A rental firm hires out spraying drones to growers and to crews that disinfect barns. It wants a six-rotor electric spraying drone that one person can take from a van, set up in a wet field and hand back the same evening. Hirers land hard, pull on cables, drop things and hose the craft down. The firm's own bench must be able to replace anything bent, with common tools.

The firm already owns the battery packs, which stay with it. The craft works from a 2.2 m square pad and travels upright in the van.

The maker is a small airframe builder with its own machining, sheet cutting and assembly. Its regular suppliers offer composites, castings, forgings, extrusions, plastic and rubber moulding, printed parts, springs, circuit boards and coatings.

| Need | Target or limit |
|---|---|
| Volume | 100 a year |
| Size class | 1400 (circle through the rotor axes, nominal mm) |
| Liquid carried | 10 kg |
| Take-off mass | 25 kg at most, the legal class |
| Packs (given) | two, each 44.4 V, 8 Ah, 2 kg, with AS150 plugs |
| Loaded hover | 4.1 kW, rotors at 4,500 rpm |
| Hover time, full tank | at least 7 min, using 80% of the charge |
| Spray | at least 2.8 l/min at 3 bar |
| Across turning rotors | 2,200 mm at most |
| Stowed | 950 x 850 x 900 mm high at most |
| Setting up | no tools, no loose structural parts |
| Landing | 2 g at full load, with a sideways force of half the weight |
| Environment | rain, wash-down, farm chemicals, dust |
| Works cost without packs | €4,500 |

## Design

**What the load asks for**

I start with mass. The packs weigh 4 kg and the liquid 10 kg, so the 25 kg limit leaves 11 kg for the craft. My budget of 12 kg is already 1 kg over that, and a sum of the pieces comes to 13.2 without the wiring. I therefore size everything for 27 kg, because a hirer will fill the tank whatever the label says. That is 27 x 9.81 / 6 = 44 N per rotor in hover. Thrust rises with speed squared, so 6,000 rpm gives about 80 N, my full-thrust case.

Hover time sets the rotor. A 610 mm disc lifting 44 N needs about 350 W ideally, 2.1 kW for six, so 4.1 kW allows an overall efficiency of 51%. The packs hold 710 Wh, and 80% of that lasts 8.3 minutes. With 20 inch propellers the same efficiency needs 4.9 kW and gives 6.9 minutes, which misses. With 28 inch propellers and 70 mm between tips, the craft would sweep about 2,270 mm, too wide for the pad. I take 24 x 8 inch on a 1,360 mm motor circle: neighbours stand 680 mm apart, tips clear by 70 mm, and the sweep is 1,970 mm.

**Folding without trusting a latch**

Arms that unplug would become loose parts. Arms that swing 90 degrees sideways leave the craft about a metre wide, and swung further, each motor meets the next arm's hinge. So the arms fold down beside the tank, and the deck stands 600 mm high to give them room. Their ends hang more than 160 mm off the floor.

The hinge bolt lies 28 mm below the tube's axis. Full thrust makes 80 N x 0.342 m = 27 N m, which presses the two hinge faces together. They meet up to 47 mm above the bolt, so faces and bolt carry about 0.6 kN. With the bolt above the tube, the latch would carry a load of that order in flight. Here it holds only the arm's own weight: about 0.93 kg, or at most 110 N at the hook in a 2 g landing. The hook rides over its pin by itself as the arm comes up, and a thumb opens it. Lifting an arm takes at most 9 N at the motor.

A dropped arm lands on a rubber buffer 24 mm from the bolt. I estimate 1.1 kN there, still to be tested. The two side arms stop earlier, at 94 degrees, with rubber pads against the landing gear. The blades fold back along the arms under a strap.

**Aluminium, and what it costs in mass**

Carbon plates and arm tubes would save about 0.9 kg, a third of the 2.7 kg that I am over the limit. They also cost more to buy and machine, and the cost aim decides against them. The deck is 7075 sheet, 2 mm below and 1.5 mm above, 40 mm apart. The arms are drawn 6061 tube, 30 x 1 mm. At the edge of the root clamp, full thrust bends the tube with 80 x 0.473 = 38 N m, or 59 MPa. Three times that beside a rivet hole is still below the yield of about 276 MPa.

Both halves of the root clamp are sawn from one extruded profile. The deck's side panels are 0.5 mm lower than the bay, so the deck bolts squeeze the clamps and not the panels. A blind rivet at each clamped arm joint sets the rotor upright and keeps the tube if a screw slackens. Forks, tongues, motor mounts and leg sockets are milled, since 400 to 600 a year of each would not soon repay a casting tool and its machining fixtures.

**Rotors**

Each motor drives its propeller directly. At 85% efficiency, hover takes about 1.2 N m against 1.4 N m lasting, and 6,000 rpm takes 2.2 against a 2.4 peak. At 170 rpm per volt, 44.4 V gives 7,550 rpm unloaded. At 6,000 that leaves 9 V for the windings and a sagging pack; the motor's resistance has to be asked, and its peak torque tried, before release. The 80 N of thrust is small for two 8 x 16 x 5 mm ball bearings.

The blades are moulded in PA6-GF30, one tool for each hand, 600 of each a year. At 6,000 rpm a 39 g blade pulls about 1.8 kN. A 5 mm bolt straight in nylon would press with 60 MPa; a moulded-in 12 mm brass bush brings that to about 26. Hub and cap hold the blade bolt at both ends.

**Liquid, legs and the filler**

The tank hangs under the deck, close to the craft's centre. It is rotationally moulded in HDPE, which suits 100 a year. Blind brass inserts in four towers take its screws, so no fixing pierces the wall. The filler reaches forward past the deck, where a hand can get at it. Neck, spout and caps are turned from bar, because their moulds would not pay.

Liquid runs through a strainer, a flow meter and 12 mm hose to a 5 l/min pump, then through 8 mm tube to two nozzles of 1.6 l/min. That makes 3.2 l/min, or 16 W of hydraulic power from a 60 W pump. Both nozzles sit on the cross bar, so no liquid line crosses a folding hinge. The price is that they are not under the rotors, and the spread of the spray needs a field test.

The landing gear is 25 mm tube joined by moulded tees. One half-tee shape serves all 20 places, 2,000 a year from one tool, and a bent tube unbolts. In the specified landing, each leg takes 133 N upward and 33 N sideways. Ignoring the cross bar's help, that is about 37 N m at the socket's mouth, or 85 MPa in a 1 mm wall. If one skid takes it all, the stress is 170 MPa.

**Current and water in one bay**

Loaded hover draws 92 A. The packs work in parallel, each on its own pair of AS150s, so each pair carries 46 A. The flight controller holds the total to 180 A, or 90 A for each pair. If one pack drops out, the other's pair carries all 92 A. That is above the 90 A rating of an XT90, but an AS150 is rated 150 A. The controller takes a sudden fall in voltage without a rise in current for a lost pack, holds the other to 150 A and lands at once. Glands in the deck are there to hold the leads when someone pulls on them; how hard a pull they stand is to be tested. A power board feeds each arm through its own 60 A fuse.

There is no stop button for flight on the craft; the radio stops it. A latching rocker on the deck by the filler keeps the controller from starting any motor under someone's hands. The controller ignores it in flight, where one wet contact would otherwise drop the craft.

In each arm, the power loom and signal lead wind loosely round each other. When the arm rises they have some 40 mm to spare, by estimate, and the turns take it up inside the tube. A formed ABS cover under the battery plate turns water away from the board. Eight 6 mm drains let it out, and the cables hang in drip loops.

**Building and mending it**

Leg sockets and posts go on the lower plate first, then the riveted stubs, side panels and top plate. Legs and tank follow, then the board. Its pack leads are soldered on first, drawn up through their glands as it goes in, and get their AS150s last. Braces, skids, cross bar and pump come next. Each outer arm is built on the bench and hung on one bolt. Its loom is drawn through before that bolt goes in, and plugged in before the battery plate closes the hatch. Propellers are balanced before they are fitted. To change an arm, the firm opens the hatch, unplugs it, cuts the cable tie that holds its loom and takes out the hinge bolt.

**Check against the brief**

- Volume: met by processes that suit 100 craft a year.
- 1400 class: met, 1,360 mm motor circle.
- Liquid, 10 kg: missed within the legal mass; the volume is to be tested. The tank holds about 10 litres up to the filler, with nothing to spare, and a full tank breaks the mass limit.
- Take-off mass: missed with a full tank, at 13.2 + 0.5 + 4 + 10 = 27.7 kg. The 0.5 kg is the wiring, by estimate, which the sum of the pieces leaves out; it puts the loads that I worked out for 27 kg about 3% higher. Legal flight allows 25 - 4 - 13.7 = 7.3 kg of liquid, less whatever the changes still open below add to the craft, so the tank must be made smaller, to hold only what the weighed craft leaves. Would the firm accept that, or pay for a craft at least 2.7 kg lighter?
- Packs: plugs met, with an AS150 pair for each. Whether both packs fit between strap slots 192 mm apart, and one alone can give 150 A, has to be asked of the firm.
- Hover at 4.1 kW and 4,500 rpm: to be tested.
- Hover time: 8.3 min if that power holds; to be tested.
- Spray: 3.2 l/min by the nozzles' rating; to be tested with the pump.
- Across the rotors: met, 1,970 mm against 2,200.
- Stowed: met, about 855 x 764 x 792 mm with the antenna up, against 950 x 850 x 900.
- Setting up: met. Arms latch by hand; only the blade straps come off.
- One person: 13.7 kg without packs; lifting it from the van is to be tried.
- Mending: met with keys, spanners, punch, drill, riveter, soldering iron and propeller balancer.
- Dropped things: blows on deck, tank and antenna are still to be worked out and tested.
- Landing: to be tested on level skids. The legs hold by the sums above; the 2 mm plate round their sockets is what I expect to bend first, and its stress under 41 N m from each leg has to be worked out. Missed if all of it comes on one skid tip. That makes 530 N x 0.27 m = 143 N m, or 330 MPa in a 1 mm wall, which would bend the skid. The skids therefore have a 2 mm wall (143 N m / 770 mm³ = 186 MPa), at 0.3 kg less liquid, already counted above, but the skids' bolt holes, tees, legs and plate must still be worked out for the same blow.
- Environment: rain, wash-down, chemicals and dust are to be tested. The hose would have to spare motors without seals, so these are a hose-proof type with sealed bearings. Their weight and price have to be asked; my mass sum allows 345 g for each.
- Cost: not costed; the parts list must be priced against €4,500 before release. Aluminium for carbon, one tee tool and turned caps serve it.

One electrical weakness remains: the common feed has no fuse. Each pack's lead needs one by its gland, sized to carry 150 A to the ground and still break a short. What current a shorted pack gives has to be measured or asked first, because it decides the fuse's type and the room it takes in the bay. How large a fall in voltage marks a lost pack needs a trial too, with one pack unplugged on the bench. A full pack plugged in beside an empty one would drive a heavy current between them; a guard against that must be worked out with the fuses. A pack that was never plugged in gives no sudden fall in voltage, so the controller must also check, as the rotors spin up, that the voltage sags no further than with two packs, and not lift off on one. That check is still to be set and tried.

The model that follows doesn't have the smaller tank, the fuses with the guard against unequal packs, or skid holes, tees, legs and plate worked out for a landing on one skid tip. All three hold up its release, as do the pricing and the motor checks named above.

design.py (build123d, millimetres) builds the pieces and their assembly, and ends with product, the parts list, where each made piece names the folder of its shop programs. Its other words: bodies: what moves as one, the first standing still; joins: how the copies of a body hold; joints: a tree, each at 0 in the pose drawn; stops: copies that meet at the end of a range; springs: their two ends; cables: drawn only; order: each copy with the way it comes from, and how far; show: about six seconds of the product at work; yearly: how many are made in a year; spec: the ratings, loads, sizes and flows of such a product; drives: what moves each axis; tools: tool points with their payload; balances: it walks, flies, swims or balances. Part 1 of 3:

FILE: design.py
import math

from build123d import *


def sin(degrees):
    return math.sin(math.radians(degrees))


def cos(degrees):
    return math.cos(math.radians(degrees))


def polar(radius, degrees):
    return radius * cos(degrees), radius * sin(degrees)


def fourfold(x, y):
    return [(x, y), (-x, y), (-x, -y), (x, -y)]


# ---------------------------------------------------------------- sizes
CLEAR = {3: 3.4, 4: 4.5, 6: 6.6}  # clearance holes by thread
LEAD_IN = 0.5  # chamfer at the mouth of a socket
BLEND = 4.5  # inside corners that the cutter leaves

# Deck. Plates and tubes are aluminium
ARMS = [30 + 60 * k for k in range(6)]  # bearing of each arm
SIDES = [60 * k for k in range(6)]  # bearing of each long side
DECK_FLAT, DECK_CORNER, DECK_ROUND = 196, 212, 20  # centre to a long side, to a cut corner; edge radius
LOWER_Z, LOWER_T, BAY_H, SHEET_T = 556, 2, 40, 1.5
EDGE_BREAK = 0.25  # chamfer on both faces of the plates' rims, the hatch and the slots; the edges are drawn square
BAY_Z = LOWER_Z + LOWER_T
TOP_Z = BAY_Z + BAY_H
DECK_Z = TOP_Z + SHEET_T
STUB_Z = BAY_Z + BAY_H / 2
EAR_X, EAR_ROUND = 131, 12  # the lower plate's ears over the legs
OPENING = [(130, 68), (50, 122)]  # corners of the hatch in one quadrant
HATCH_GAP, HATCH_POST = 1.5, 35
HATCH_Z = BAY_Z + HATCH_POST
HATCH_POSTS, RIM_POSTS, POST_D = fourfold(60, 91), fourfold(72, 155), 6
PANEL_AT, PANEL_L, TAB_AT, TAB_L, TAB_PLAY = 191.5, 159, 55, 20, 0.3
PANEL_PLAY = 0.5  # the side panels are lower than the bay, so that the deck bolts squeeze the root clamps
STRAP_X, STRAP_SLOT_Y, STRAP_W, WEBBING_T = 29, 96, 25, 1.5
HOOK_TAPE, HOOK_PITCH = (184, 28, 1.5), 41
NAME_PLATE, NAME_PLATE_X = (20, 110, 0.5), -141.5
GLAND_X, GLAND_Y, GLAND = 156, (11, 33), (15, 19, 8)  # one for each pack lead: across flats, high, and deep under the top plate
SWITCH_X, SWITCH_HOLE, SWITCH_RIM, SWITCH_DEEP = 178, 20, 23, 17
SNAP = 0.5  # how far glands, switch and top grommet widen under the top plate, a side
PLUG_GRIP = 0.04  # how tight a plug sits
GROMMET_HOLE, GROMMET_BORE, GROMMET_D, GROMMET_LIP = 12, 8, 16, 2
MAST_GROMMET, PUMP_GROMMET = (-168, -26), (-176, 0)

# Splash cover under the battery plate: water from the hatch's gap and the strap slots runs down outside it and out of the drains
SPLASH_T, SPLASH_INSET, SPLASH_DROP, SPLASH_SKIRT, SPLASH_DRAFT, SPLASH_ROUND = 1, 4, 2.5, 8, 5, 2
SPLASH_PAD, SPLASH_HOLE = (24, 16), 7  # a pad round each hatch post, across its foot and its top
DRAINS, DRAIN_D = fourfold(135, 45) + fourfold(35, 125), 6

# Root clamps between the plates
CLAMP_AT, CLAMP_L, CLAMP_W, CLAMP_SPLIT = 180, 54, 48, 1
CLAMP_BOLTS = [(x, y) for x in (-20, 0, 20) for y in (-20, 20)]
CLAMP_POST, CLAMP_WEB, CLAMP_GUTTER = 7.5, 2, 11

# Arms. A hinge's pieces have their origin on its bolt, x outward and z up when the arm is raised
TUBE_D, TUBE_WALL, SOCKET_PLAY = 30, 1, 0.15  # a socket takes drawn tube to EN 754-7, 0.1 over size and anodised
RIVET_D, RIVET_HOLE, RIVET_AT = 4, 4.1, CLAMP_L / 2  # a blind rivet on top, this far from each tube's end, clocks and keeps it
HINGE_R, AXIS_UP, MOTOR_AT = 338, 28, 342
FOLD_STOP, FOLD_ON_GEAR = 100, 94  # where the buffer stops an arm; where the side arms' pads meet the landing gear
SIDE_ARMS = [ARMS.index(a) for a in (90, 270)]
FOLDS = [FOLD_ON_GEAR if k in SIDE_ARMS else FOLD_STOP for k in range(6)]  # stowed, the arms hang by their weight
BARREL_D, BARREL_L, FLANGE_T, FLANGE_W, FLANGE_H, CABLE_BORE = 35, 48, 10, 36, 47, 24
KEEL_W, KEEL_DROP, PINCH_DROP, PINCH_L = 16, 8, 4, 10  # the pinch ear under a barrel
SLIT_W, SAW_D, SLIT_IN, SLIT_RUN, TONGUE_SLIT_RUN = 1.5, 40, 4, 18, 15  # the slit reaches SLIT_IN into the bore, and in the tongue stops short of the heel
KNUCKLE_R, PIVOT_D, PIVOT_L, PIVOT_PLAY, ROOF_Z, TONGUE_NECK = 6.5, 6, 35, 0.05, 11, 12
PIVOT_SEAT, PIVOT_SINK = 11, FLANGE_W - PIVOT_L  # the bolt's head is sunk, so that its shoulder spans the fork and the nut can't draw the knuckles in
PIVOT_WASHER_T = 2  # it seats on the shoulder and carries the nut, at 2 N m, past the neck to the thread
PIVOT_BUSH, PIVOT_FLANGE, PIVOT_PRESS = (8, 6), (12, 1), 0.04  # plain bush: outside and length, flange, and how tight it sits
BUFFER, BUFFER_STUD, BUFFER_AT, HEEL_L, HEEL_T = (15, 15), (4, 10), 24, 33, 8  # takes an arm's fall of 2.8 J with 1.1 kN, 27 N m
ARM_PAD, ARM_PAD_AT = (20, 10), (14, 12)  # on the side arms' covers
FORK_PLAY = 0.3
FORK_GAP = KEEL_W + 2 * PIVOT_FLANGE[1] + FORK_PLAY
EAR_W, EAR_H, FIN_W, FIN_H = 5, 62, 4, 72
PIN_D, PIN_HOLE, PIN_Z, CATCH_X, LATCH_X = 4, 3.98, 57, -5, 8
LUG_W, LUG_L, LUG_FLOOR, LUG_CREST = 26, 20, 49, 11
LATCH_W, LATCH_PLAY, LATCH_OPEN, LATCH_SLOT, LATCH_SLOT_END = 16, 0.2, 25.7, 5.4, -6
TAIL_L, TAIL_UNDER, NOSE_L, LATCH_H, BARB, THROAT_H, UNDERCUT = 19, 2, 22, 6, 2.2, 3, 5
SPRING_X, SPRING_Z, SPRING_D, SPRING_WIRE, SPRING_FITTED, SPRING_FREE, SPRING_SEAT = 16, 44.5, 5, 0.7, 12, 15, 6
BUSH_WALL, BUSH_LIP, BUSH_L = 2, 1.5, 9
STUB_START = CLAMP_AT - CLAMP_L / 2
STUB_L = HINGE_R - FLANGE_T - STUB_START

# Motor mount, origin where the rotor axis crosses the tube's axis
MOUNT_H, MOUNT_WALL, MOUNT_ROOF = 36, 2.5, 3
MOUNT_PLAN = [(-92, 19, 0), (-45, 31, 60), (24, 31, 5)]  # x, half width, radius
MOUNT_MOUTH, MOUNT_SEAT, MOUNT_POCKET, POCKET_ROUND = -118, -76, -70, (6.5, 15)
MOUNT_PINCH, COVER_FROM, COVER_DRAIN = (-112, -100), -81, -60
COVER_SCREWS, COVER_THREAD = [(-76, 18.5), (-76, -18.5), (19.5, 26.5), (19.5, -26.5)], 7
MOTOR_SCREWS, SHAFT_RELIEF = [polar(16, 45 + 90 * k) for k in range(4)], 14  # 4 x M4 on 32, the motor's base
LEAD_SLOT = (-24, 8, 16)  # x, width, length
ARM_L = MOTOR_AT + MOUNT_SEAT - FLANGE_T
ESC, ESC_X = (56, 36, 14), -14

# Motor 6215 and propeller 24 x 8 inch; the motor's inside
BELL_D, BELL_Z, BELL_TOP, MOTOR_H, SEAT_D, PILOT = 68, 6, 30, 33, 26, (6, 3)
BASE_D, BASE_H, STATOR_D, STATOR_Z, STATOR_H, AIR_GAP = 62, 5, 62, 9, 15, 0.5
BEARING, BEARING_Z, TOWER_D = (8, 16, 5), (3, 19), 20
HUB_SCREWS, HUB_W, HUB_T, HUB_CAP_T = fourfold(6.5, 5), 18, 9, 2
BLADE_PIVOT, BLADE_L, BLADE_FOLD, BLADE_PITCH = 25, 280, 93.5, 203
FOIL_T, TIP_T = 4.5, 1.8  # the aerofoil's thickness at root and tip
ROOT_W, ROOT_T, ROOT_L, CHORD, CHORD_AT, TIP_CHORD, EDGE_T = 28, 6, 14, 50, 62, 15, 0.9
EYE_BUSH, EYE_GROOVE = 12, (10.5, 1.5)  # moulded into the root, it spreads the blade's pull of 1.8 kN at 6000 rpm
SHOULDER, SHOULDER_HOLE, NUT_POCKET = (5, 14), 4.1, (12, 3.5)  # a lock nut draws the blade bolt's shoulder down on the floor of its seat
WASHER, WAVE_T, WAVE_GAP = (5.3, 10, 1), 0.5, 0.7  # M5 washers; the wave washer takes up the stack's scatter and sets the blade's friction
HUB_GAP = ROOT_T + 2 * WASHER[2] + WAVE_GAP
HUB_BLOCK = BLADE_PIVOT - (ROOT_W + HUB_W * sin(BLADE_FOLD - 90)) / 2 / cos(BLADE_FOLD - 90)  # its corners stop the blades
ROOT_Z = HUB_T + WASHER[2] + ROOT_T / 2
BLADE_Z = MOUNT_H / 2 + MOTOR_H + ROOT_Z  # above the tube's axis
TIE_AT, TIE_W, TIE_T, TIE_SPAN, TIE_RISE, TIE_LAP, TIE_AWAY = 105, 16, 1.2, 46, 2.4, 4, 150

# Landing gear. A side has its origin on the skid's axis, z along the legs
GEAR_D, GEAR_WALL, SPLAY, LEG_X, SKID_L = 25, 1, 18, 108, 756
BRACE_WALL, SKID_WALL, TEE_PIN_HOLE = 2, 2, 4.3  # the braces take the gear's sideways sway through the tees' M4 bolts; a skid takes a whole landing on one tip
SLEEVE_D, SLEEVE_WALL, SLEEVE_L, PLUG_HEAD, PLUG_DEEP = 38, 7, 246, 4, 13
RUBBER_GRIP = 0.4  # how much a rubber plug or bush is squeezed, a side
SKID_Z, LEG_TOP_Y = SLEEVE_D / 2, 178
LEG_REACH = (LOWER_Z - SKID_Z) / cos(SPLAY)
SKID_Y = LEG_TOP_Y + LEG_REACH * sin(SPLAY)
BRACE_UP, BAR_X, TEE_SEAT = 182, -25, 14  # the bar is set back so that the pump hangs near the middle
BAR_Y, BAR_Z = SKID_Y - BRACE_UP * sin(SPLAY), SKID_Z + BRACE_UP * cos(SPLAY)
LEG_BARREL_D, LEG_MOUTH, LEG_SEAT, LEG_FLANGE, LEG_FLANGE_T, LEG_FLANGE_SHIFT = 30, 52, 8, (48, 48), 12, 1  # the flange under the plate
LEG_SCREWS, LEG_THREAD = fourfold(19.5, 18), 8
LEG_L = round(LEG_REACH - LEG_SEAT - TEE_SEAT)
BRACE_L, BAR_L = 2 * (LEG_X - TEE_SEAT), round(2 * (BAR_Y - TEE_SEAT))
TEE_D, TEE_RUN, TEE_BRANCH, TEE_SPLIT, TEE_DRAFT = 31, 44, 42, 0.6, 1.5
TEE_EAR_AT, TEE_EAR, TEE_EAR_T, TEE_EAR_BLEND, TEE_PIN, TEE_BOSS_D, TEE_BOSS_H = (19.5, 33), (50, 15), 4.5, 1, 25, 10, 18.5
TEE_EAR_TOP = TEE_SPLIT / 2 + TEE_EAR_T

# Tank, 10 litres
TANK_R, TANK_WALL, TANK_PARTING, TANK_DRAFT = 178, 3, 497, 2
TANK_TOP, TANK_PLATEAU, TANK_SHOULDER, TANK_BILGE, TANK_SUMP = 524.5, 116, (517, 20), (422, 32), (26, 376)
NOSE_X, NOSE_R, NOSE_Z, NOSE_ROUND, NOSE_BLEND = 231, 46, (480, 514), 10, 6
FLUTES, FLUTE_R, FLUTE_DEEP = [45 + 90 * k for k in range(4)], 18, 4
NECK_D, NECK_PITCH, NECK_TOP, SPOUT_D, SPOUT_PITCH, SPOUT_END = 56, 3, 535, 34, 2, 352
# Neck and spout are turned and spin-welded to the tank
NECK = (NECK_D, NECK_PITCH, NECK_TOP - NOSE_Z[1], 50)  # thread, pitch, height, hole in the tank
SPOUT = (SPOUT_D, SPOUT_PITCH, TANK_SUMP[1] - SPOUT_END, 30)
WELD_FLANGE, SPIGOT_WALL, SPIGOT_PLAY = (5, 3), 2.5, 0.2
CAP_D, CAP_H, CAP_ROOF, CAP_ROUND, VENT_D, THREAD_L, RELIEF, SEAL_T, SEAL_SQUEEZE = 68, 22, 4, 5, 6, 12, 0.2, 2, 0.4
OUTLET_D, OUTLET_H, OUTLET_FLOOR, OUTLET_CHAMFER, G14 = 44, 26, 9, 2, (13.16, 1.337)  # the port is G1/4
GRIP_D, GRIP_DEEP, GRIP_L, CAP_GRIPS, OUTLET_GRIPS = 8, 2, 15, 18, 12  # flutes for a wet glove
HANGERS, HANGER_D, HANGER_ROUND, HANGER_BLEND = fourfold(82, 76), (64, 44), 6, 5  # hollow towers that reach up to the lower plate
INSERT, INSERT_THREAD = (12, 13), 10  # a blind hexagon M6 insert is moulded into each: across flats and long

# Spray circuit
SUCTION, DELIVERY, COLLAR_T, LINK_GAP = (12, 8, 23), (8, 5, 17), 3, 7  # tubes outside and inside, and how deep a fitting takes them
LINE_Z = BAR_Z - 25
PUMP_X, PUMP_Y, PUMP_PORT, PUMP_HEAD, PUMP_MOTOR = 26, -8, 37, (48, 48, 36), (44, 48)
PUMP_CLAMP_Y, PUMP_CLAMP_W, PAD_X, PAD_T, PAD_SCREWS, PUMP_FOOT_T = 31, 10, 17, 8, (18, 30), 3
NOZZLE_Y, NOZZLE_PORT, NOZZLE_DROP, NOZZLE_VALVE = 120, 21, 56, (20, 14)
ELBOW_REACH, DRAIN_REACH, DRAIN_DROP, DRAIN_BODY, DRAIN_HEX, METER_L = 23, 30, 17.5, 21, (16, 5.5), 56
COUPLING_L = NOZZLE_Y + PUMP_Y - PUMP_PORT - ELBOW_REACH - 2 * LINK_GAP
OUTLET_Z = SPOUT_END - SEAL_T + SEAL_SQUEEZE - OUTLET_FLOOR
DRAIN_Z = OUTLET_Z - DRAIN_DROP
METER_Y = DRAIN_REACH + LINK_GAP + METER_L / 2

# Electronics in the bay
BOARD_FLAT, BOARD_T, BOARD_POST, BOARD_ROUND = 72, 1.6, 8, 8
BOARD_HOLES, BOARD_HOLE_D = [polar(72, a) for a in (60, 120, 240, 300)], 3.2
PLUS_X, MINUS_X, BATTERY_PITCH = 53, 69, 12  # two slots; each takes a lead from each pack, one at each end
OUTLET_PLUGS, HEADER_X = [(-67, 6), (-67, -6)], 36  # power module and pump; the controller's plug
LOOM_Y, SIGNAL_PLUG_Y, WIRE_HOLE, XT60_PINS_AT, XT60_PITCH, XT60_PIN = -2, 18, 4.8, 64, 7.2, 2.7
XT60, XT60_NOSE, XT60_BODY, XT60_GRIP = (15.5, 8.2), (13.5, 6.2, 8), 10, 16  # AMASS XT60: section, nose, and the lengths of socket and plug
BOARD_TOP = BAY_Z + BOARD_POST + BOARD_T
CONTROLLER, POWER_MODULE, RECEIVER, MODULES_AT = (54, 40, 15), (40, 28, 12), (40, 28, 11), (-102, 24)
MODULE_PAD = (40, 28, 4)  # keeps a module off the wet floor
MODULE_Z = BAY_Z + MODULE_PAD[2]
HOLDER_BASE, HOLDER_H, HOLDER_BORE, LOOM_HOLDER, REAR_HOLDER = (19, 19, 2), 9, 8, 120, -144  # the holders make drip loops, lower than the board's plugs

# Antenna mast
MAST_X, MAST_D, MAST_L, MAST_HINGE, MAST_SEAT, GLUE_PLAY = -167, 4, 152, 12, 12, 0.05
MAST_TIE, MAST_TIE_DROP, ANTENNA_LEAD_D = (2.5, 1), 34, 3  # a cable tie holds the antenna's lead to the mast
FOOT_D, FOOT_T, FOOT_SCREWS = 28, 4, fourfold(7.5, 7.5)
ANTENNA_D, ANTENNA_H, SEAT_DISC, SEAT_STEM, SEAT_STEM_D = 56, 14, (54, 2), 10, 8
ANTENNA_Z = DECK_Z + MAST_HINGE + MAST_SEAT + MAST_L + SEAT_DISC[1]

X, Y, Z = Vector(1, 0, 0), Vector(0, 1, 0), Vector(0, 0, 1)
UP = (Align.CENTER, Align.CENTER, Align.MIN)
DOWN = (Align.CENTER, Align.CENTER, Align.MAX)


# ---------------------------------------------------------------- sketch and feature helpers
def outline(corners):
    """A face through (x, y) or (x, y, radius) corners."""
    points, spots, edges = [Vector(*c[:2]) for c in corners], [], []
    for k, c in enumerate(corners):
        p, radius = points[k], c[2] if len(c) > 2 else 0
        a, b = (points[k - 1] - p).normalized(), (points[(k + 1) % len(points)] - p).normalized()
        half = a.get_angle(b) / 2
        run = radius * cos(half) / sin(half)
        spots.append((p + a * run, p + (a + b).normalized() * (radius / sin(half) - radius) if radius else None, p + b * run))
    for k, (start, middle, end) in enumerate(spots):
        if middle is not None:
            edges.append(Edge.make_three_point_arc(start, middle, end))
        edges.append(Edge.make_line(end, spots[(k + 1) % len(spots)][0]))
    face = Face(Wire(edges))
    return face if face.normal_at().Z > 0 else -face


def both_sides(corners):
    """Corners on the +y side, and their mirror images."""
    return [*corners, *[(c[0], -c[1], *c[2:]) for c in reversed(corners)]]


def rod(d, start, way, length, mode=Mode.ADD):
    add(Solid.make_cylinder(d / 2, length, Plane(start, z_dir=way)), mode=mode)


def bore(d, start, way, depth):
    rod(d, start, way, depth, Mode.SUBTRACT)


def holes(points, d):
    with Locations(*points):
        Circle(d / 2, mode=Mode.SUBTRACT)


def lead_in(d, mouth, way):
    add(Solid.make_cone(d / 2 + LEAD_IN, d / 2, LEAD_IN, Plane(mouth, z_dir=way)), mode=Mode.SUBTRACT)


def socket_bore(d, mouth, way, depth):
    """The seat of a tube, with its lead-in."""
    bore(d + SOCKET_PLAY, mouth, way, depth)
    lead_in(d + SOCKET_PLAY, mouth, way)


def barrel_section(d, lug=None):
    """A barrel with its keel toward -y, and a lug (width, height) toward +y."""
    with BuildSketch(mode=Mode.PRIVATE) as s:
        Circle(d / 2)
        Rectangle(KEEL_W, d / 2 + KEEL_DROP, align=(Align.CENTER, Align.MAX))
        if lug:
            Rectangle(*lug, align=(Align.CENTER, Align.MIN))
        fillet([v for v in s.vertices() if abs(math.hypot(v.X, v.Y) - d / 2) < 1e-4 and abs(v.Y) > 1], BLEND)
    return s.sketch


def pinch_hole(at, way):
    """Across a keel: clear in the near jaw, tapped M4 in the far one."""
    bore(CLEAR[4], at, way, KEEL_W / 2)
    bore(4, at, -way, KEEL_W / 2)


def saw_centre(tube_d):
    """How far from a tube's axis the slitting saw's own axis runs."""
    return tube_d / 2 - SLIT_IN + SAW_D / 2


def slit(mouth, way, down, tube_d, run=SLIT_RUN):
    """The saw cut through a keel, from the mouth of the socket."""
    plane = Plane(mouth + down * saw_centre(tube_d), x_dir=way, z_dir=way.cross(down))
    with BuildSketch(plane, mode=Mode.PRIVATE) as s:
        SlotCenterToCenter(2 * run, SAW_D)
    extrude(s.sketch, SLIT_W / 2, both=True, mode=Mode.SUBTRACT)


def tube(d, wall, length):
    with BuildPart() as p:
        Cylinder(d / 2, length, align=UP)
        Cylinder(d / 2 - wall, length, align=UP, mode=Mode.SUBTRACT)
    return p.part


def case(size, radius):
    with BuildPart() as p:
        with BuildSketch():
            RectangleRounded(*size[:2], radius)
        extrude(amount=size[2])
    return p.part


def turned(point, degrees):
    return point[0] * cos(degrees) - point[1] * sin(degrees), point[0] * sin(degrees) + point[1] * cos(degrees)


# ---------------------------------------------------------------- deck
CORNER_HALF = (DECK_FLAT - DECK_CORNER * cos(30)) / sin(30)
DECK_BOLTS = [turned((CLAMP_AT + x, y), a) for a in ARMS for x, y in CLAMP_BOLTS]
LEG_TOPS = [(-LEG_X, -LEG_TOP_Y), (LEG_X, -LEG_TOP_Y), (LEG_X, LEG_TOP_Y), (-LEG_X, LEG_TOP_Y)]
LEG_BOLTS = [(x + u, y + v) for x, y in LEG_TOPS for u, v in LEG_SCREWS]
GLANDS = [(GLAND_X, s * y) for y in GLAND_Y for s in (1, -1)]
MAST_SCREWS = [(MAST_X + x, y) for x, y in FOOT_SCREWS]


def panel_slots():
    with Locations(*[Rot(0, 0, a) * Pos(PANEL_AT, s * TAB_AT) for a in SIDES for s in (-1, 1)]):
        Rectangle(SHEET_T + TAB_PLAY, TAB_L + 2 * TAB_PLAY, mode=Mode.SUBTRACT)


def hatch_outline(gap):
    (x0, y0), (x1, y1) = OPENING
    slant = gap * math.hypot(x1 - x0, y1 - y0)
    a, b = (x0 - gap, y0 + (gap * (y1 - y0) - slant) / (x0 - x1)), (x1 + (gap * (x0 - x1) - slant) / (y1 - y0), y1 - gap)
    return outline(both_sides([(*a, 8), (*b, 8), (-b[0], b[1], 8), (-a[0], a[1], 8)]))


def make_top_plate():
    with BuildPart() as p:
        with BuildSketch():
            add(outline([(*turned((DECK_CORNER, s * CORNER_HALF), a), DECK_ROUND) for a in ARMS for s in (-1, 1)]))
            add(hatch_outline(0), mode=Mode.SUBTRACT)
            holes(DECK_BOLTS + RIM_POSTS + MAST_SCREWS, CLEAR[3])
            holes([MAST_GROMMET] + GLANDS, GROMMET_HOLE)
            holes([(SWITCH_X, 0)], SWITCH_HOLE)
            panel_slots()
        extrude(amount=SHEET_T)
    return p.part


def make_lower_plate():
    quarter = [(*turned((DECK_CORNER, -CORNER_HALF), 30), DECK_ROUND), (*turned((DECK_CORNER, CORNER_HALF), 30), DECK_ROUND), (EAR_X, DECK_CORNER, EAR_ROUND)]
    with BuildPart() as p:
        with BuildSketch():
            add(outline(both_sides(quarter + [(-x, y, r) for x, y, r in reversed(quarter)])))
            holes(DECK_BOLTS + RIM_POSTS + HATCH_POSTS + BOARD_HOLES, CLEAR[3])
            holes(LEG_BOLTS, CLEAR[4])
            holes(DRAINS, DRAIN_D)
            holes(HANGERS, CLEAR[6])
            holes([PUMP_GROMMET], GROMMET_HOLE)
            panel_slots()
        extrude(amount=LOWER_T)
    return p.part


def make_battery_plate():
    with BuildPart() as p:
        with BuildSketch():
            add(hatch_outline(HATCH_GAP))
            holes(HATCH_POSTS, CLEAR[3])
            with Locations(*fourfold(STRAP_X, STRAP_SLOT_Y)):
                SlotCenterToCenter(STRAP_W, 2 * WEBBING_T, mode=Mode.SUBTRACT)
        extrude(amount=SHEET_T)
    return p.part


def splash_body(inset=0, lower=0):
    """The splash cover as a solid, inset from its skin and drawn on below its rim; its pads' tops are z = 0."""
    lean, foot, top = sin(SPLASH_DRAFT) / cos(SPLASH_DRAFT), *SPLASH_PAD
    with BuildPart() as p:
        with BuildSketch(Plane.XY.offset(-SPLASH_DROP - SPLASH_SKIRT - lower)):
            add(hatch_outline(SPLASH_INSET + inset - lower * lean))
        extrude(amount=SPLASH_SKIRT + lower - inset, taper=SPLASH_DRAFT)
        fillet(p.edges().group_by(Axis.Z)[-1], SPLASH_ROUND + SPLASH_T - inset)
        with Locations(*[(x, y, -inset) for x, y in HATCH_POSTS]):
            Cone(foot / 2 - inset / 3, top / 2 - inset / 3, SPLASH_DROP, align=DOWN)
    return p.part


def make_splash_cover():
    """Its pads are taped to the battery plate; the straps run in the gap between the two."""
    with BuildPart() as p:
        add(splash_body())
        add(splash_body(SPLASH_T), mode=Mode.SUBTRACT)
        for x, y in HATCH_POSTS:
            bore(SPLASH_HOLE, (x, y, 0), -Z, SPLASH_T)
    return p.part


def make_side_panel():
    with BuildPart() as p:
        with BuildSketch():
            with Locations((0, -PANEL_PLAY / 2)):
                Rectangle(PANEL_L, BAY_H - PANEL_PLAY)
            with Locations((-TAB_AT, 0), (TAB_AT, 0)):
                RectangleRounded(TAB_L, BAY_H + 2 * SHEET_T, 0.8)
        extrude(amount=SHEET_T)
    return p.part


def root_clamp_section():
    """Half a saddle, open toward -y, with a post at each side for the bolts."""
    post = CLAMP_W / 2 - CLAMP_POST
    with BuildSketch(mode=Mode.PRIVATE) as s:
        add(outline([(-CLAMP_W / 2, CLAMP_SPLIT / 2, 0.5), (CLAMP_W / 2, CLAMP_SPLIT / 2, 0.5), (CLAMP_W / 2, BAY_H / 2, 0.5), (post, BAY_H / 2, 0.5),
                     (post, CLAMP_GUTTER, 1.5), (-post, CLAMP_GUTTER, 1.5), (-post, BAY_H / 2, 0.5), (-CLAMP_W / 2, BAY_H / 2, 0.5)]))
        with BuildSketch() as saddle:
            Circle(TUBE_D / 2 + CLAMP_WEB)
            split(bisect_by=Plane.XZ.offset(-CLAMP_GUTTER), keep=Keep.BOTTOM)
        Circle(TUBE_D / 2, mode=Mode.SUBTRACT)
    return s.sketch


def make_root_clamp():
    with BuildPart() as p:
        extrude(Plane.YZ * root_clamp_section(), CLAMP_L / 2, both=True)
        for x, y in CLAMP_BOLTS:
            bore(CLEAR[3], (x, y, 0), Z, BAY_H / 2)
        bore(RIVET_HOLE, (0, 0, 0), Z, BAY_H / 2)
    return p.part


def make_post(length):
    return tube(POST_D, (POST_D - 3) / 2, length)


def make_grommet(panel):
    with BuildPart() as p:
        rod(GROMMET_D, (0, 0, panel), Z, GROMMET_LIP)
        rod(GROMMET_D, (0, 0, 0), -Z, GROMMET_LIP)
        fillet(p.edges().filter_by(GeomType.CIRCLE), 0.4 * GROMMET_LIP)
        Cylinder(GROMMET_HOLE / 2, panel, align=UP)
        bore(GROMMET_BORE, (0, 0, -GROMMET_LIP), Z, panel + 2 * GROMMET_LIP)
    return p.part


def make_battery_strap():
    t, y, top = WEBBING_T, STRAP_SLOT_Y, DECK_Z - HATCH_Z
    loop = outline([(y - t / 2, top + 0.5, 5), (y + 62, top + 0.5, 7), (y + 46, top + 44, 11), (y - t / 2, top + 24, 9)])
    with BuildPart() as p:
        with BuildSketch(Plane.YZ):
            with Locations((0, -t / 2)):
                Rectangle(2 * y + t, t)
            with Locations((y, 0)):
                Rectangle(t, top + 8, align=(Align.CENTER, Align.MIN))
            with Locations((-y, 0)):
                Rectangle(t, SHEET_T + 3, align=(Align.CENTER, Align.MIN))
            add(loop)
            add(Face(loop.outer_wire().offset_2d(-t)), mode=Mode.SUBTRACT)
            with Locations((-y, SHEET_T + 15.2)):
                Circle(15)
                Circle(9, mode=Mode.SUBTRACT)
        extrude(amount=STRAP_W / 2, both=True)
    return p.part


def make_strap_buckle():
    with BuildPart() as p:
        with BuildSketch(Plane.XZ):
            RectangleRounded(STRAP_W + 5, 20, 3)
            RectangleRounded(STRAP_W - 1, 14, 1, mode=Mode.SUBTRACT)
        extrude(amount=2.5)
    return p.part


def snap_neck(d, length):
    """Fills its hole in the top plate and widens under it."""
    Cylinder(d / 2, SHEET_T, align=DOWN)
    with Locations((0, 0, -SHEET_T)):
        Cone(d / 2 - SNAP, d / 2 + SNAP, length, align=DOWN)


def make_lead_gland():
    """Origin on the deck; drawn solid, because its lead is drawn as one run above it and one below."""
    with BuildPart() as p:
        with BuildSketch():
            RegularPolygon(GLAND[0] / 2, 6, major_radius=False)
        extrude(amount=GLAND[1])
        chamfer(p.edges().group_by(Axis.Z)[-1], 2)
        snap_neck(GROMMET_HOLE, GLAND[2])
    return p.part


def make_top_grommet():
    """A nylon snap bushing; origin on the deck."""
    with BuildPart() as p:
        Cylinder(GROMMET_D / 2, GROMMET_LIP, align=UP)
        fillet(p.edges().sort_by(Axis.Z)[-1], 0.4 * GROMMET_LIP)
        snap_neck(GROMMET_HOLE, GROMMET_LIP)
        bore(GROMMET_BORE, Z * GROMMET_LIP, -Z, 4 * GROMMET_LIP)
    return p.part


def make_start_switch():
    """A rocker; origin on the deck."""
    with BuildPart() as p:
        Cylinder(SWITCH_RIM / 2, 2, align=UP)
        Box(10, 15, 5, align=UP)
        snap_neck(SWITCH_HOLE, SWITCH_DEEP)
    return p.part


def make_bullet_plug():
    """AS150, from its cable's end along z."""
    with BuildPart() as p:
        with BuildSketch(Plane.XZ):
            add(outline([(0, 0), (4, 0), (6, 12), (6.5, 38, 1), (3.5, 38), (3.5, 20), (0, 20)]))
        revolve(axis=Axis.Z)
    return p.part


# ---------------------------------------------------------------- arm hinge
PINCH_X, PINCH_Z = BARREL_L - PINCH_L / 2, AXIS_UP - BARREL_D / 2 - PINCH_DROP
KNUCKLE_SIDE = KNUCKLE_R * cos(45)
RIVET_X, BARREL_TOP = FLANGE_T + RIVET_AT, AXIS_UP + BARREL_D / 2
HEEL_Z = ROOF_Z - BUFFER[1]  # with the arm down, the heel lies level under the fork, and its buffer stands against the fork's roof
BUFFER_SEAT = Plane(Rot(0, -FOLD_STOP, 0) * Pos(-BUFFER_AT, 0, HEEL_Z))


def keel_relief(s):
    """What the side cut leaves of the barrel on side s of the bolt, from the flange to the pinch ear."""
    bottom = AXIS_UP - BARREL_D / 2 - KEEL_DROP
    return [(s * (BARREL_L - PINCH_L), ROOF_Z, BLEND), (s * (BARREL_L - PINCH_L), bottom, 3), (s * BARREL_L, bottom, 3)]


def fork_side():
    with BuildSketch(mode=Mode.PRIVATE) as s:
        add(outline([(0, FIN_H), (0, 2 * KNUCKLE_SIDE, BLEND), (KNUCKLE_SIDE, KNUCKLE_SIDE), (-KNUCKLE_SIDE, -KNUCKLE_SIDE), (-FLANGE_T, FLANGE_T - 2 * KNUCKLE_SIDE, 3),
                     (-FLANGE_T, ROOF_Z, BLEND), *keel_relief(-1), (-BARREL_L, FIN_H)]))
        Circle(KNUCKLE_R)
    return s.sketch


def tongue_side():
    throat = (HEEL_Z * sin(30) - KNUCKLE_R) / cos(30)  # where the knuckle's tangent meets the heel
    heel = [(*turned(c[:2], FOLD_STOP), *c[2:]) for c in (polar(KNUCKLE_R, 150), (throat, HEEL_Z, BLEND), (-HEEL_L, HEEL_Z, 1), (-HEEL_L, HEEL_Z - HEEL_T, 2))]
    with BuildSketch(mode=Mode.PRIVATE) as s:
        add(outline([(0, EAR_H, 3), (0, 2 * KNUCKLE_SIDE, BLEND), (-KNUCKLE_SIDE, KNUCKLE_SIDE), *heel, (TONGUE_NECK, -HEEL_T, 20), (TONGUE_NECK, ROOF_Z, BLEND),
                     *keel_relief(1), (BARREL_L, LUG_FLOOR + 2), (LUG_L, LUG_FLOOR + 2, BLEND), (LUG_CREST, EAR_H, 4)]))
        Circle(KNUCKLE_R)
    return s.sketch


def fork_flange():
    """The flange with its two ears and the fin between them, which carry the catch pin."""
    w, ear, fin = FLANGE_W / 2, FLANGE_W / 2 - EAR_W, FIN_W / 2
    half = [(w, -KNUCKLE_R - 1), (w, EAR_H, 2), (ear, EAR_H, 2), (ear, FLANGE_H, BLEND), (fin, FLANGE_H, BLEND), (fin, FIN_H, 1.5)]
    return outline(half + [(-c[0], *c[1:]) for c in reversed(half)])


def make_hinge_fork():
    w = FLANGE_W / 2
    with BuildPart() as p:
        extrude(Plane.YZ.offset(-FLANGE_T) * fork_flange(), FLANGE_T + KNUCKLE_R + 1)
        extrude(Plane.YZ.offset(-BARREL_L) * Pos(0, AXIS_UP) * barrel_section(BARREL_D), BARREL_L - FLANGE_T)
        extrude(Plane.XZ * fork_side(), FLANGE_W, both=True, mode=Mode.INTERSECT)
        with BuildSketch(Plane.XY.offset(ROOF_Z)):
            Rectangle(4 * FLANGE_T, FORK_GAP)
        extrude(amount=-2 * ROOF_Z, mode=Mode.SUBTRACT)
        mouth = Vector(-BARREL_L, 0, AXIS_UP)
        socket_bore(TUBE_D, mouth, X, BARREL_L - FLANGE_T)
        bore(CABLE_BORE, mouth, X, BARREL_L)
        bore(PIVOT_SEAT, (0, w, 0), -Y, PIVOT_SINK)
        for d, at in ((PIVOT_D + PIVOT_PLAY, (0, w - PIVOT_SINK, 0)), (PIN_HOLE, (CATCH_X, w, PIN_Z))):
            bore(d, at, -Y, FLANGE_W)
            lead_in(d, at, -Y)
        bore(RIVET_HOLE, (-RIVET_X, 0, AXIS_UP), Z, BARREL_D)
        pinch_hole((-PINCH_X, 0, PINCH_Z), Y)
        slit(mouth, X, -Z, TUBE_D)
    return p.part


def make_hinge_tongue():
    with BuildPart() as p:
        extrude(Plane.YZ * Pos(0, AXIS_UP) * barrel_section(BARREL_D), BARREL_L)
        extrude(Plane.YZ * Pos(0, AXIS_UP) * barrel_section(BARREL_D, (LUG_W, EAR_H - AXIS_UP)), LUG_L)
        with Locations((LUG_L, 0, ROOF_Z)):
            Box(2 * LUG_L, KEEL_W, 2 * HEEL_L, align=(Align.MAX, Align.CENTER, Align.MAX))
        extrude(Plane.XZ * tongue_side(), FLANGE_W, both=True, mode=Mode.INTERSECT)
        with Locations((0, 0, LUG_FLOOR)):
            Box(2 * BARREL_L, LATCH_W + 2 * LATCH_PLAY, EAR_H, align=UP, mode=Mode.SUBTRACT)
        mouth = Vector(BARREL_L, 0, AXIS_UP)
        socket_bore(TUBE_D, mouth, -X, BARREL_L - FLANGE_T)
        bore(CABLE_BORE, mouth, -X, BARREL_L)
        bore(PIVOT_BUSH[0], (0, -KEEL_W / 2, 0), Y, KEEL_W)
        for way in (Y, -Y):
            lead_in(PIVOT_BUSH[0], way * (KEEL_W / 2), -way)
        bore(PIN_HOLE, (LATCH_X, -LUG_W / 2, PIN_Z), Y, LUG_W)
        lead_in(PIN_HOLE, (LATCH_X, LUG_W / 2, PIN_Z), -Y)
        bore(BUFFER_STUD[0], BUFFER_SEAT.origin, -BUFFER_SEAT.z_dir, BUFFER_STUD[1])
        bore(RIVET_HOLE, (RIVET_X, 0, AXIS_UP), Z, BARREL_D)
        bore(SPRING_SEAT, (SPRING_X, 0, SPRING_Z), Z, EAR_H)
        pinch_hole((PINCH_X, 0, PINCH_Z), Y)
        slit(mouth, -X, -Z, TUBE_D, TONGUE_SLIT_RUN)
    return p.part


def latch_side():
    """A hook about its pin: the ramp rides over the catch pin, the undercut draws it shut under load, the toe stops it shut and the tail stops it open."""
    throat, toe = PIN_D / 2 + LATCH_PLAY, LUG_FLOOR - PIN_Z
    barb, lean = CATCH_X - LATCH_X - throat, sin(UNDERCUT) / cos(UNDERCUT)
    return outline([(-NOSE_L, 3, 0.5), (barb - 1, -BARB, 0.5), (barb + BARB * lean, -BARB), (barb - THROAT_H * lean, THROAT_H, throat), (-7.5, THROAT_H, throat), (-5, toe), (-2, toe), (4, -TAIL_UNDER, 3),
                    (TAIL_L, -TAIL_UNDER, 1), (TAIL_L, LATCH_H, 1.5), (TAIL_L - 7, LATCH_H - 2, 8), (-3, LATCH_H, 10), (barb - 3, LATCH_H, 3)])


def make_latch():
    toe = LUG_FLOOR - PIN_Z
    with BuildPart() as p:
        with BuildSketch(Plane.XZ):
            add(latch_side())
            Circle(PIN_D / 2 + 0.05, mode=Mode.SUBTRACT)
        extrude(amount=LATCH_W / 2, both=True)
        with BuildSketch(Plane.XY.offset(toe)):
            with Locations((LATCH_SLOT_END - NOSE_L / 2, 0)):
                SlotOverall(NOSE_L, LATCH_SLOT)
        extrude(amount=LATCH_H - toe, mode=Mode.SUBTRACT)
        bore(SPRING_SEAT, (SPRING_X - LATCH_X, 0, SPRING_Z + SPRING_FITTED - PIN_Z), -Z, LATCH_H)
    return p.part


def make_latch_spring():
    return tube(SPRING_D, SPRING_WIRE, SPRING_FITTED)


def make_bush(hole, flange):
    """Keeps the loom off a bore's edge."""
    with BuildPart() as p:
        Cylinder(flange / 2, BUSH_LIP, align=UP)
        Cylinder(hole / 2 + RUBBER_GRIP, BUSH_L, align=DOWN)
        bore(hole - 2 * BUSH_WALL, Z * BUSH_LIP, -Z, BUSH_LIP + BUSH_L)
    return p.part


def make_pivot_bush():
    """Origin under its flange."""
    with BuildPart() as p:
        Cylinder((PIVOT_BUSH[0] + PIVOT_PRESS) / 2, PIVOT_BUSH[1] - PIVOT_FLANGE[1], align=DOWN)
        chamfer(p.edges().sort_by(Axis.Z)[0], 0.3)
        Cylinder(PIVOT_FLANGE[0] / 2, PIVOT_FLANGE[1], align=UP)
        bore(PIVOT_D + PIVOT_PLAY, Z * PIVOT_FLANGE[1], -Z, PIVOT_BUSH[1])
    return p.part


def make_buffer():
    """Origin on its steel foot, over the stud."""
    with BuildPart() as p:
        Cylinder(BUFFER[0] / 2, BUFFER[1], align=UP)
        fillet(p.edges().sort_by(Axis.Z)[-1], 1)
        Cylinder(BUFFER_STUD[0] / 2, BUFFER_STUD[1], align=DOWN)
    return p.part


def make_arm_pad():
    with BuildPart() as p:
        Cylinder(ARM_PAD[0] / 2, ARM_PAD[1], align=DOWN)
        fillet(p.edges().sort_by(Axis.Z)[0], 1)
    return p.part


def riveted_tube(length):
    """Both rivet holes lie on one line, along +y."""
    with BuildPart() as p:
        add(tube(TUBE_D, TUBE_WALL, length))
        for z in (RIVET_AT, length - RIVET_AT):
            bore(RIVET_HOLE, Z * z, Y, TUBE_D)
    return p.part


def make_arm_stub():
    return riveted_tube(STUB_L)


def make_arm_tube():
    return riveted_tube(ARM_L)


# ---------------------------------------------------------------- motor mount and rotor
def mount_half_width(x):
    (x0, y0, _), (x1, y1, _) = MOUNT_PLAN[:2]
    return y0 + (y1 - y0) * (x - x0) / (x1 - x0)


def mount_pocket():
    _, (x1, y1, r1), (x2, y2, _) = MOUNT_PLAN
    return outline(both_sides([(MOUNT_POCKET, mount_half_width(MOUNT_POCKET) - MOUNT_WALL, POCKET_ROUND[0]), (x1, y1 - MOUNT_WALL, r1), (x2 - MOUNT_WALL, y2 - MOUNT_WALL, POCKET_ROUND[1])]))


def make_motor_mount():
    mouth = Vector(MOUNT_MOUTH, 0, 0)
    with BuildPart() as p:
        extrude(outline(both_sides(MOUNT_PLAN)), MOUNT_H / 2, both=True)
        extrude(Plane.YZ.offset(MOUNT_MOUTH) * barrel_section(BARREL_D), MOUNT_PLAN[0][0] - MOUNT_MOUTH)
        extrude(Pos(0, 0, -MOUNT_H / 2) * mount_pocket(), MOUNT_H - MOUNT_ROOF, mode=Mode.SUBTRACT)
        socket_bore(TUBE_D, mouth, X, MOUNT_SEAT - MOUNT_MOUTH)
        bore(CABLE_BORE, mouth, X, MOUNT_POCKET - MOUNT_MOUTH + 2)
        bore(RIVET_HOLE, (MOUNT_SEAT - RIVET_AT, 0, 0), Z, BARREL_D)
        with BuildSketch(Plane.XY.offset(MOUNT_H / 2)):
            Circle(SHAFT_RELIEF / 2)
            with Locations(*MOTOR_SCREWS):
                Circle(CLEAR[4] / 2)
            with Locations((LEAD_SLOT[0], 0)):
                SlotOverall(LEAD_SLOT[2], LEAD_SLOT[1], rotation=90)
        extrude(amount=-MOUNT_ROOF, mode=Mode.SUBTRACT)
        for x, y in COVER_SCREWS:
            bore(3, (x, y, -MOUNT_H / 2), Z, COVER_THREAD)
        for x in MOUNT_PINCH:
            pinch_hole((x, 0, -BARREL_D / 2 - PINCH_DROP), Y)
        slit(mouth, X, -Z, TUBE_D)
    return p.part


def make_mount_cover():
    with BuildPart() as p:
        with BuildSketch():
            add(outline(both_sides([(COVER_FROM, mount_half_width(COVER_FROM), 3), *MOUNT_PLAN[1:]])))
            holes(COVER_SCREWS + [(COVER_DRAIN, 0)], CLEAR[3])
        extrude(amount=SHEET_T)
    return p.part


def make_motor_base():
    with BuildPart() as p:
        Cylinder(BASE_D / 2, BASE_H, align=UP)
        Cylinder(TOWER_D / 2, BEARING_Z[1] + BEARING[2], align=UP)
        bore(BEARING[1] - 3, (0, 0, 0), Z, MOTOR_H)
        bore(BEARING[1], (0, 0, 0), Z, BEARING_Z[0] + BEARING[2])
        bore(BEARING[1], (0, 0, BEARING_Z[1]), Z, BEARING[2])
        with BuildSketch():
            with PolarLocations(-LEAD_SLOT[0], 4):
                SlotOverall(LEAD_SLOT[2], LEAD_SLOT[1], rotation=90)
            with Locations(*MOTOR_SCREWS):
                Circle(2)
        extrude(amount=BASE_H, mode=Mode.SUBTRACT)
    return p.part


def make_motor_stator():
    """24 wound teeth on a yoke."""
    with BuildPart() as p:
        with BuildSketch(Plane.XY.offset(STATOR_Z)):
            Circle(STATOR_D / 2)
            with PolarLocations(STATOR_D / 2, 24):
                Rectangle(22, 1.6, mode=Mode.SUBTRACT)
            Circle(TOWER_D / 2, mode=Mode.SUBTRACT)
        extrude(amount=STATOR_H)
    return p.part


def make_motor_bearing():
    return tube(BEARING[1], (BEARING[1] - BEARING[0]) / 2, BEARING[2])


def make_motor_bell():
    """Magnet ring, vented top, propeller seat and shaft."""
    shaft, ring, roof = BEARING[0] / 2 - 0.02, STATOR_D / 2 + AIR_GAP, BELL_TOP - 4
    below, above = BEARING_Z[0], BEARING_Z[1] + BEARING[2]
    with BuildPart() as p:
        with BuildSketch(Plane.XZ):
            add(outline([(0, 1), (5, 1), (5, below), (shaft, below), (shaft, above), (5, above), (5, roof), (ring, roof), (ring, BELL_Z), (BELL_D / 2, BELL_Z), (BELL_D / 2, BELL_TOP, 3),
                         (SEAT_D / 2, BELL_TOP), (SEAT_D / 2, MOTOR_H), (PILOT[0] / 2, MOTOR_H), (PILOT[0] / 2, MOTOR_H + PILOT[1], 0.5), (0, MOTOR_H + PILOT[1])]))
        revolve(axis=Axis.Z)
        with BuildSketch(Plane.XY.offset(roof)):
            with PolarLocations(22.5, 6):
                SlotOverall(16, 10, rotation=90)
            with Locations(*HUB_SCREWS):
                Circle(1.5)
        extrude(amount=MOTOR_H, mode=Mode.SUBTRACT)
    return p.part


HUB_PIVOTS = [(BLADE_PIVOT, 0), (-BLADE_PIVOT, 0)]
SHOULDER_SEAT = SHOULDER[1] - HUB_CAP_T - HUB_GAP


def make_hub():
    with BuildPart() as p:
        with BuildSketch():
            SlotCenterToCenter(2 * BLADE_PIVOT, HUB_W)
        extrude(amount=HUB_T)
        Box(2 * HUB_BLOCK, HUB_W, HUB_T + HUB_GAP, align=UP)
        bore(PILOT[0] + 0.05, (0, 0, 0), Z, HUB_T + HUB_GAP)
        for x, y in HUB_SCREWS:
            bore(CLEAR[3], (x, y, 0), Z, HUB_T + HUB_GAP)
        for x, y in HUB_PIVOTS:
            bore(SHOULDER_HOLE, (x, y, 0), Z, HUB_T)
            bore(NUT_POCKET[0], (x, y, 0), Z, NUT_POCKET[1])
            bore(SHOULDER[0] + PIVOT_PLAY, (x, y, HUB_T), -Z, SHOULDER_SEAT)
    return p.part


def hub_cap_blank():
    with BuildPart() as p:
        with BuildSketch():
            SlotCenterToCenter(2 * BLADE_PIVOT, HUB_W)
            holes(HUB_SCREWS, CLEAR[3])
        extrude(amount=HUB_CAP_T)
    return p.part


def make_hub_cap():
    """Its reamed holes take half of each blade's pull."""
    with BuildPart() as p:
        add(hub_cap_blank())
        for x, y in HUB_PIVOTS:
            bore(SHOULDER[0] + PIVOT_PLAY, (x, y, 0), Z, HUB_CAP_T)
    return p.part


BLADE_STATIONS = [ROOT_L + (BLADE_L - ROOT_L) * k / 21 for k in range(22)]


def blade_station(x):
    """Chord, slope, thickness and edge thickness at x from the pivot: the flat root eases into an aerofoil of even pitch."""
    t = min((x - ROOT_L) / (CHORD_AT - ROOT_L), 1)
    ease, along = t * t * (3 - 2 * t), (x - ROOT_L) / (BLADE_L - ROOT_L)
    chord = CHORD + (TIP_CHORD - CHORD) * (x - CHORD_AT) / (BLADE_L - CHORD_AT)
    thick = FOIL_T + (TIP_T - FOIL_T) * along
    return ROOT_W + (chord - ROOT_W) * ease, ease * BLADE_PITCH / (2 * math.pi * (x + BLADE_PIVOT)), ROOT_T + (thick - ROOT_T) * ease, ROOT_T + (EDGE_T - ROOT_T) * ease


def blade_section(x, hand):
    chord, slope, thick, edge = blade_station(x)
    swell = [(0, 0), (0.1, 0.66), (0.3, 1), (0.6, 0.78), (1, 0)]  # from the leading edge back
    back, face = ([Vector(x, hand * chord * (0.5 - u), slope * chord * (0.5 - u) + side * edge / 2 + share * max(thick - edge, 0) * v) for u, v in swell] for side, share in ((1, 0.85), (-1, -0.15)))
    curves = [Edge.make_spline(points, parameters=[u for u, _ in swell]) for points in (back, face)]
    return Wire([curves[0], Edge.make_line(back[-1], face[-1]), curves[1], Edge.make_line(face[0], back[0])])


def make_blade_bush():
    """The groove round its waist keys it in the nylon."""
    with BuildPart() as p:
        Cylinder(EYE_BUSH / 2, ROOT_T)
        Cylinder(EYE_BUSH / 2, EYE_GROOVE[1], mode=Mode.SUBTRACT)
        Cylinder(EYE_GROOVE[0] / 2, ROOT_T)
        Cylinder((SHOULDER[0] + PIVOT_PLAY) / 2, ROOT_T, mode=Mode.SUBTRACT)
    return p.part


def make_blade(hand):
    """hand 1 turns anticlockwise seen from above."""
    with BuildPart() as p:
        with BuildSketch():
            Circle(ROOT_W / 2)
            Rectangle(ROOT_L, ROOT_W, align=(Align.MIN, Align.CENTER))
            Circle(EYE_GROOVE[0] / 2, mode=Mode.SUBTRACT)
        extrude(amount=ROOT_T / 2, both=True)
        add(make_blade_bush(), mode=Mode.SUBTRACT)
        add(Solid.make_loft([blade_section(x, hand) for x in BLADE_STATIONS]))
    return p.part


def make_blade_ccw():
    return make_blade(1)


def make_blade_cw():
    return make_blade(-1)


def make_strap_band():
    """The turns of hook-and-loop tape that stay on the tube; the second lies a little further out."""
    with BuildPart() as p:
        rod(TUBE_D + 2 * TIE_T, X * (-TIE_W / 2), X, TIE_W)
        rod(TUBE_D + 4 * TIE_T, X * (TIE_W / 2), X, TIE_LAP)
        bore(TUBE_D, X * (-TIE_W / 2), X, TIE_W + TIE_LAP)
    return p.part


def make_blade_strap():
    """The loop over both blade tips, whose ends stick to the band."""
    with BuildPart() as p:
        with BuildSketch(Plane.YZ):
            for grow, mode in ((TIE_T, Mode.ADD), (0, Mode.SUBTRACT)):
                half = [(TUBE_D / 2 + TIE_T + grow, -TIE_LAP), (TUBE_D / 2 + TIE_T + grow, TIE_LAP), (TIE_SPAN / 2 + grow, BLADE_Z + TIE_RISE + grow, 1.5 + grow)]
                add(outline(half + [(-c[0], *c[1:]) for c in reversed(half)]), mode=mode)
        extrude(amount=TIE_W / 2, both=True)
    return p.part


# ---------------------------------------------------------------- landing gear
LEG_FACE = Plane.XY.rotated((SPLAY, 0, 0))  # the lower plate's underside, seen from a leg socket
LEG_PINCH = (0, LEG_BARREL_D / 2 + PINCH_DROP, PINCH_L / 2 - LEG_MOUTH)
TEE_EARS, TEE_PINS = [(-TEE_EAR_AT[0], TEE_EAR_AT[1]), TEE_EAR_AT], [(0, 0), (0, TEE_PIN)]


def leg_flange():
    with BuildSketch(mode=Mode.PRIVATE) as s:
        with Locations((0, LEG_FLANGE_SHIFT)):
            RectangleRounded(*LEG_FLANGE, 4)
    return s.sketch

def make_leg_socket():
    """z along the leg, origin where its axis meets the lower plate; the keel looks inboard."""
    mouth = Vector(0, 0, -LEG_MOUTH)
    with BuildPart() as p:
        extrude(Pos(0, 0, -LEG_FLANGE_T) * leg_flange(), 2 * LEG_FLANGE_T)
        extrude(Pos(mouth) * Rot(0, 0, 180) * barrel_section(LEG_BARREL_D), LEG_MOUTH - LEG_FLANGE_T)
        split(bisect_by=LEG_FACE, keep=Keep.BOTTOM)
        socket_bore(GEAR_D, mouth, Z, LEG_MOUTH - LEG_SEAT)
        for spot in LEG_SCREWS:
            bore(4, LEG_FACE.from_local_coords(spot), -LEG_FACE.z_dir, LEG_THREAD)
        pinch_hole(LEG_PINCH, X)
        slit(mouth, Z, Y, GEAR_D)
    return p.part


# Cross holes for the tees' bolts: how far along the tube, and which way
LEG_HOLES = [(z - (LEG_REACH - LEG_SEAT - LEG_L), Y) for z in (TEE_PIN, BRACE_UP)]
SKID_HOLES = [(SKID_L / 2 + s * LEG_X, Y) for s in (-1, 1)]
BAR_HOLES = [(BAR_L / 2 + s * (BAR_Y - TEE_PIN), Y) for s in (-1, 1)]
RIGHT_BRACE_HOLES, LEFT_BRACE_HOLES = ([(BRACE_L / 2 + BAR_X, Y), *[(BRACE_L / 2 + s * (LEG_X - TEE_PIN), Vector(*polar(1, side * SPLAY))) for s in (-1, 1)]] for side in (-1, 1))


def gear_tube(length, cross_holes, wall=GEAR_WALL):
    with BuildPart() as p:
        add(tube(GEAR_D, wall, length))
        for z, way in cross_holes:
            bore(TEE_PIN_HOLE, Z * z - way * GEAR_D, way, 2 * GEAR_D)
    return p.part


def make_leg():
    return gear_tube(LEG_L, LEG_HOLES)


def make_skid():
    return gear_tube(SKID_L, SKID_HOLES, SKID_WALL)


def make_right_brace():
    return gear_tube(BRACE_L, RIGHT_BRACE_HOLES, BRACE_WALL)


def make_left_brace():
    return gear_tube(BRACE_L, LEFT_BRACE_HOLES, BRACE_WALL)


def make_cross_bar():
    return gear_tube(BAR_L, BAR_HOLES)


def make_skid_sleeve():
    return tube(SLEEVE_D, SLEEVE_WALL, SLEEVE_L)


def make_skid_plug():
    with BuildPart() as p:
        Cylinder(GEAR_D / 2, PLUG_HEAD, align=UP)
        fillet(p.edges().sort_by(Axis.Z)[-1], 2)
        Cylinder(GEAR_D / 2 - SKID_WALL + RUBBER_GRIP, PLUG_DEEP, align=DOWN)
        Cylinder(GEAR_D / 2 - SKID_WALL - 2, PLUG_DEEP, align=DOWN, mode=Mode.SUBTRACT)
    return p.part


def tee_outside():
    """Half a tee before it is hollowed: the run along x, the branch along y, the split near z = 0."""
    lean = TEE_D / 2 * sin(TEE_DRAFT) / cos(TEE_DRAFT)
    with BuildPart() as p:
        rod(TEE_D, (-TEE_RUN, 0, 0), X, 2 * TEE_RUN)
        extrude(Plane.XZ * outline([(-TEE_RUN / 2, 0), (TEE_RUN / 2, 0), (TEE_RUN / 2 - 2 * lean, TEE_D), (2 * lean - TEE_RUN / 2, TEE_D)]), TEE_D, both=True, mode=Mode.INTERSECT)
        rod(TEE_D - 0.2, (0, 0, 0), Y, TEE_BRANCH)
        extrude(Plane.YZ * outline([(TEE_BRANCH, 0), (TEE_BRANCH + 1, 0), (TEE_BRANCH + 1, TEE_D), (TEE_BRANCH - 2 * lean, TEE_D)]), TEE_D, both=True, mode=Mode.SUBTRACT)
        with BuildSketch():
            with Locations((0, TEE_EAR_AT[1])):
                RectangleRounded(*TEE_EAR, 5)
        extrude(amount=TEE_EAR_TOP, taper=TEE_DRAFT)
        with Locations(*TEE_PINS):
            Cone(TEE_BOSS_D / 2 + TEE_BOSS_H * sin(TEE_DRAFT), TEE_BOSS_D / 2, TEE_BOSS_H, align=UP)
        split(bisect_by=Plane.XY.offset(TEE_SPLIT / 2))
        fillet(p.edges().filter_by(Axis.Y).filter_by_position(Axis.Z, TEE_EAR_TOP - 0.1, TEE_EAR_TOP + 0.1).filter_by_position(Axis.X, -TEE_D / 2, TEE_D / 2), TEE_EAR_BLEND)
    return p.part


def tee_inside():
    """The room for the two tubes and the four bolts."""
    with BuildPart() as p:
        rod(GEAR_D, (-2 * TEE_RUN, 0, 0), X, 4 * TEE_RUN)
        rod(GEAR_D, (0, TEE_SEAT - 0.5, 0), Y, 2 * TEE_BRANCH)
        rod(GEAR_D - 2 * GEAR_WALL, (0, 0, 0), Y, TEE_SEAT)
        for x, y in TEE_PINS:
            rod(TEE_PIN_HOLE, (x, y, 0), Z, TEE_BOSS_H)
        for x, y in TEE_EARS:
            rod(CLEAR[3], (x, y, 0), Z, TEE_EAR_TOP)
    return p.part


def make_tee_half():
    with BuildPart() as p:
        add(tee_outside())
        add(tee_inside(), mode=Mode.SUBTRACT)
    return p.part


# ---------------------------------------------------------------- tank
def moved_in(corners, inset):
    """An (r, z, radius) profile, from the axis at the bottom round to the axis at the top, moved into its body."""
    points, out = [Vector(*c[:2]) for c in corners], []
    for k, c in enumerate(corners):
        ways = [(b - a).normalized() for a, b in zip(points[max(k - 1, 0):k + 1], points[max(k, 1):k + 2])]
        a, b = Z.cross(ways[0]), Z.cross(ways[-1])
        p = points[k] + (a + b) * (inset / (1 + a.dot(b)))
        radius = c[2] - math.copysign(inset, ways[0].cross(ways[-1]).Z) if len(c) > 2 else 0
        out.append((p.X, p.Y, radius))
    return out


def insert_body(wall=0):
    """An insert's outside, with the wall that grows round it."""
    with BuildPart() as p:
        with BuildSketch():
            RegularPolygon(INSERT[0] / 2, 6, major_radius=False)
        extrude(amount=-INSERT[1])
        chamfer(p.edges().group_by(Axis.Z)[0], 2)
        if wall:
            offset(amount=wall)
    return p.part
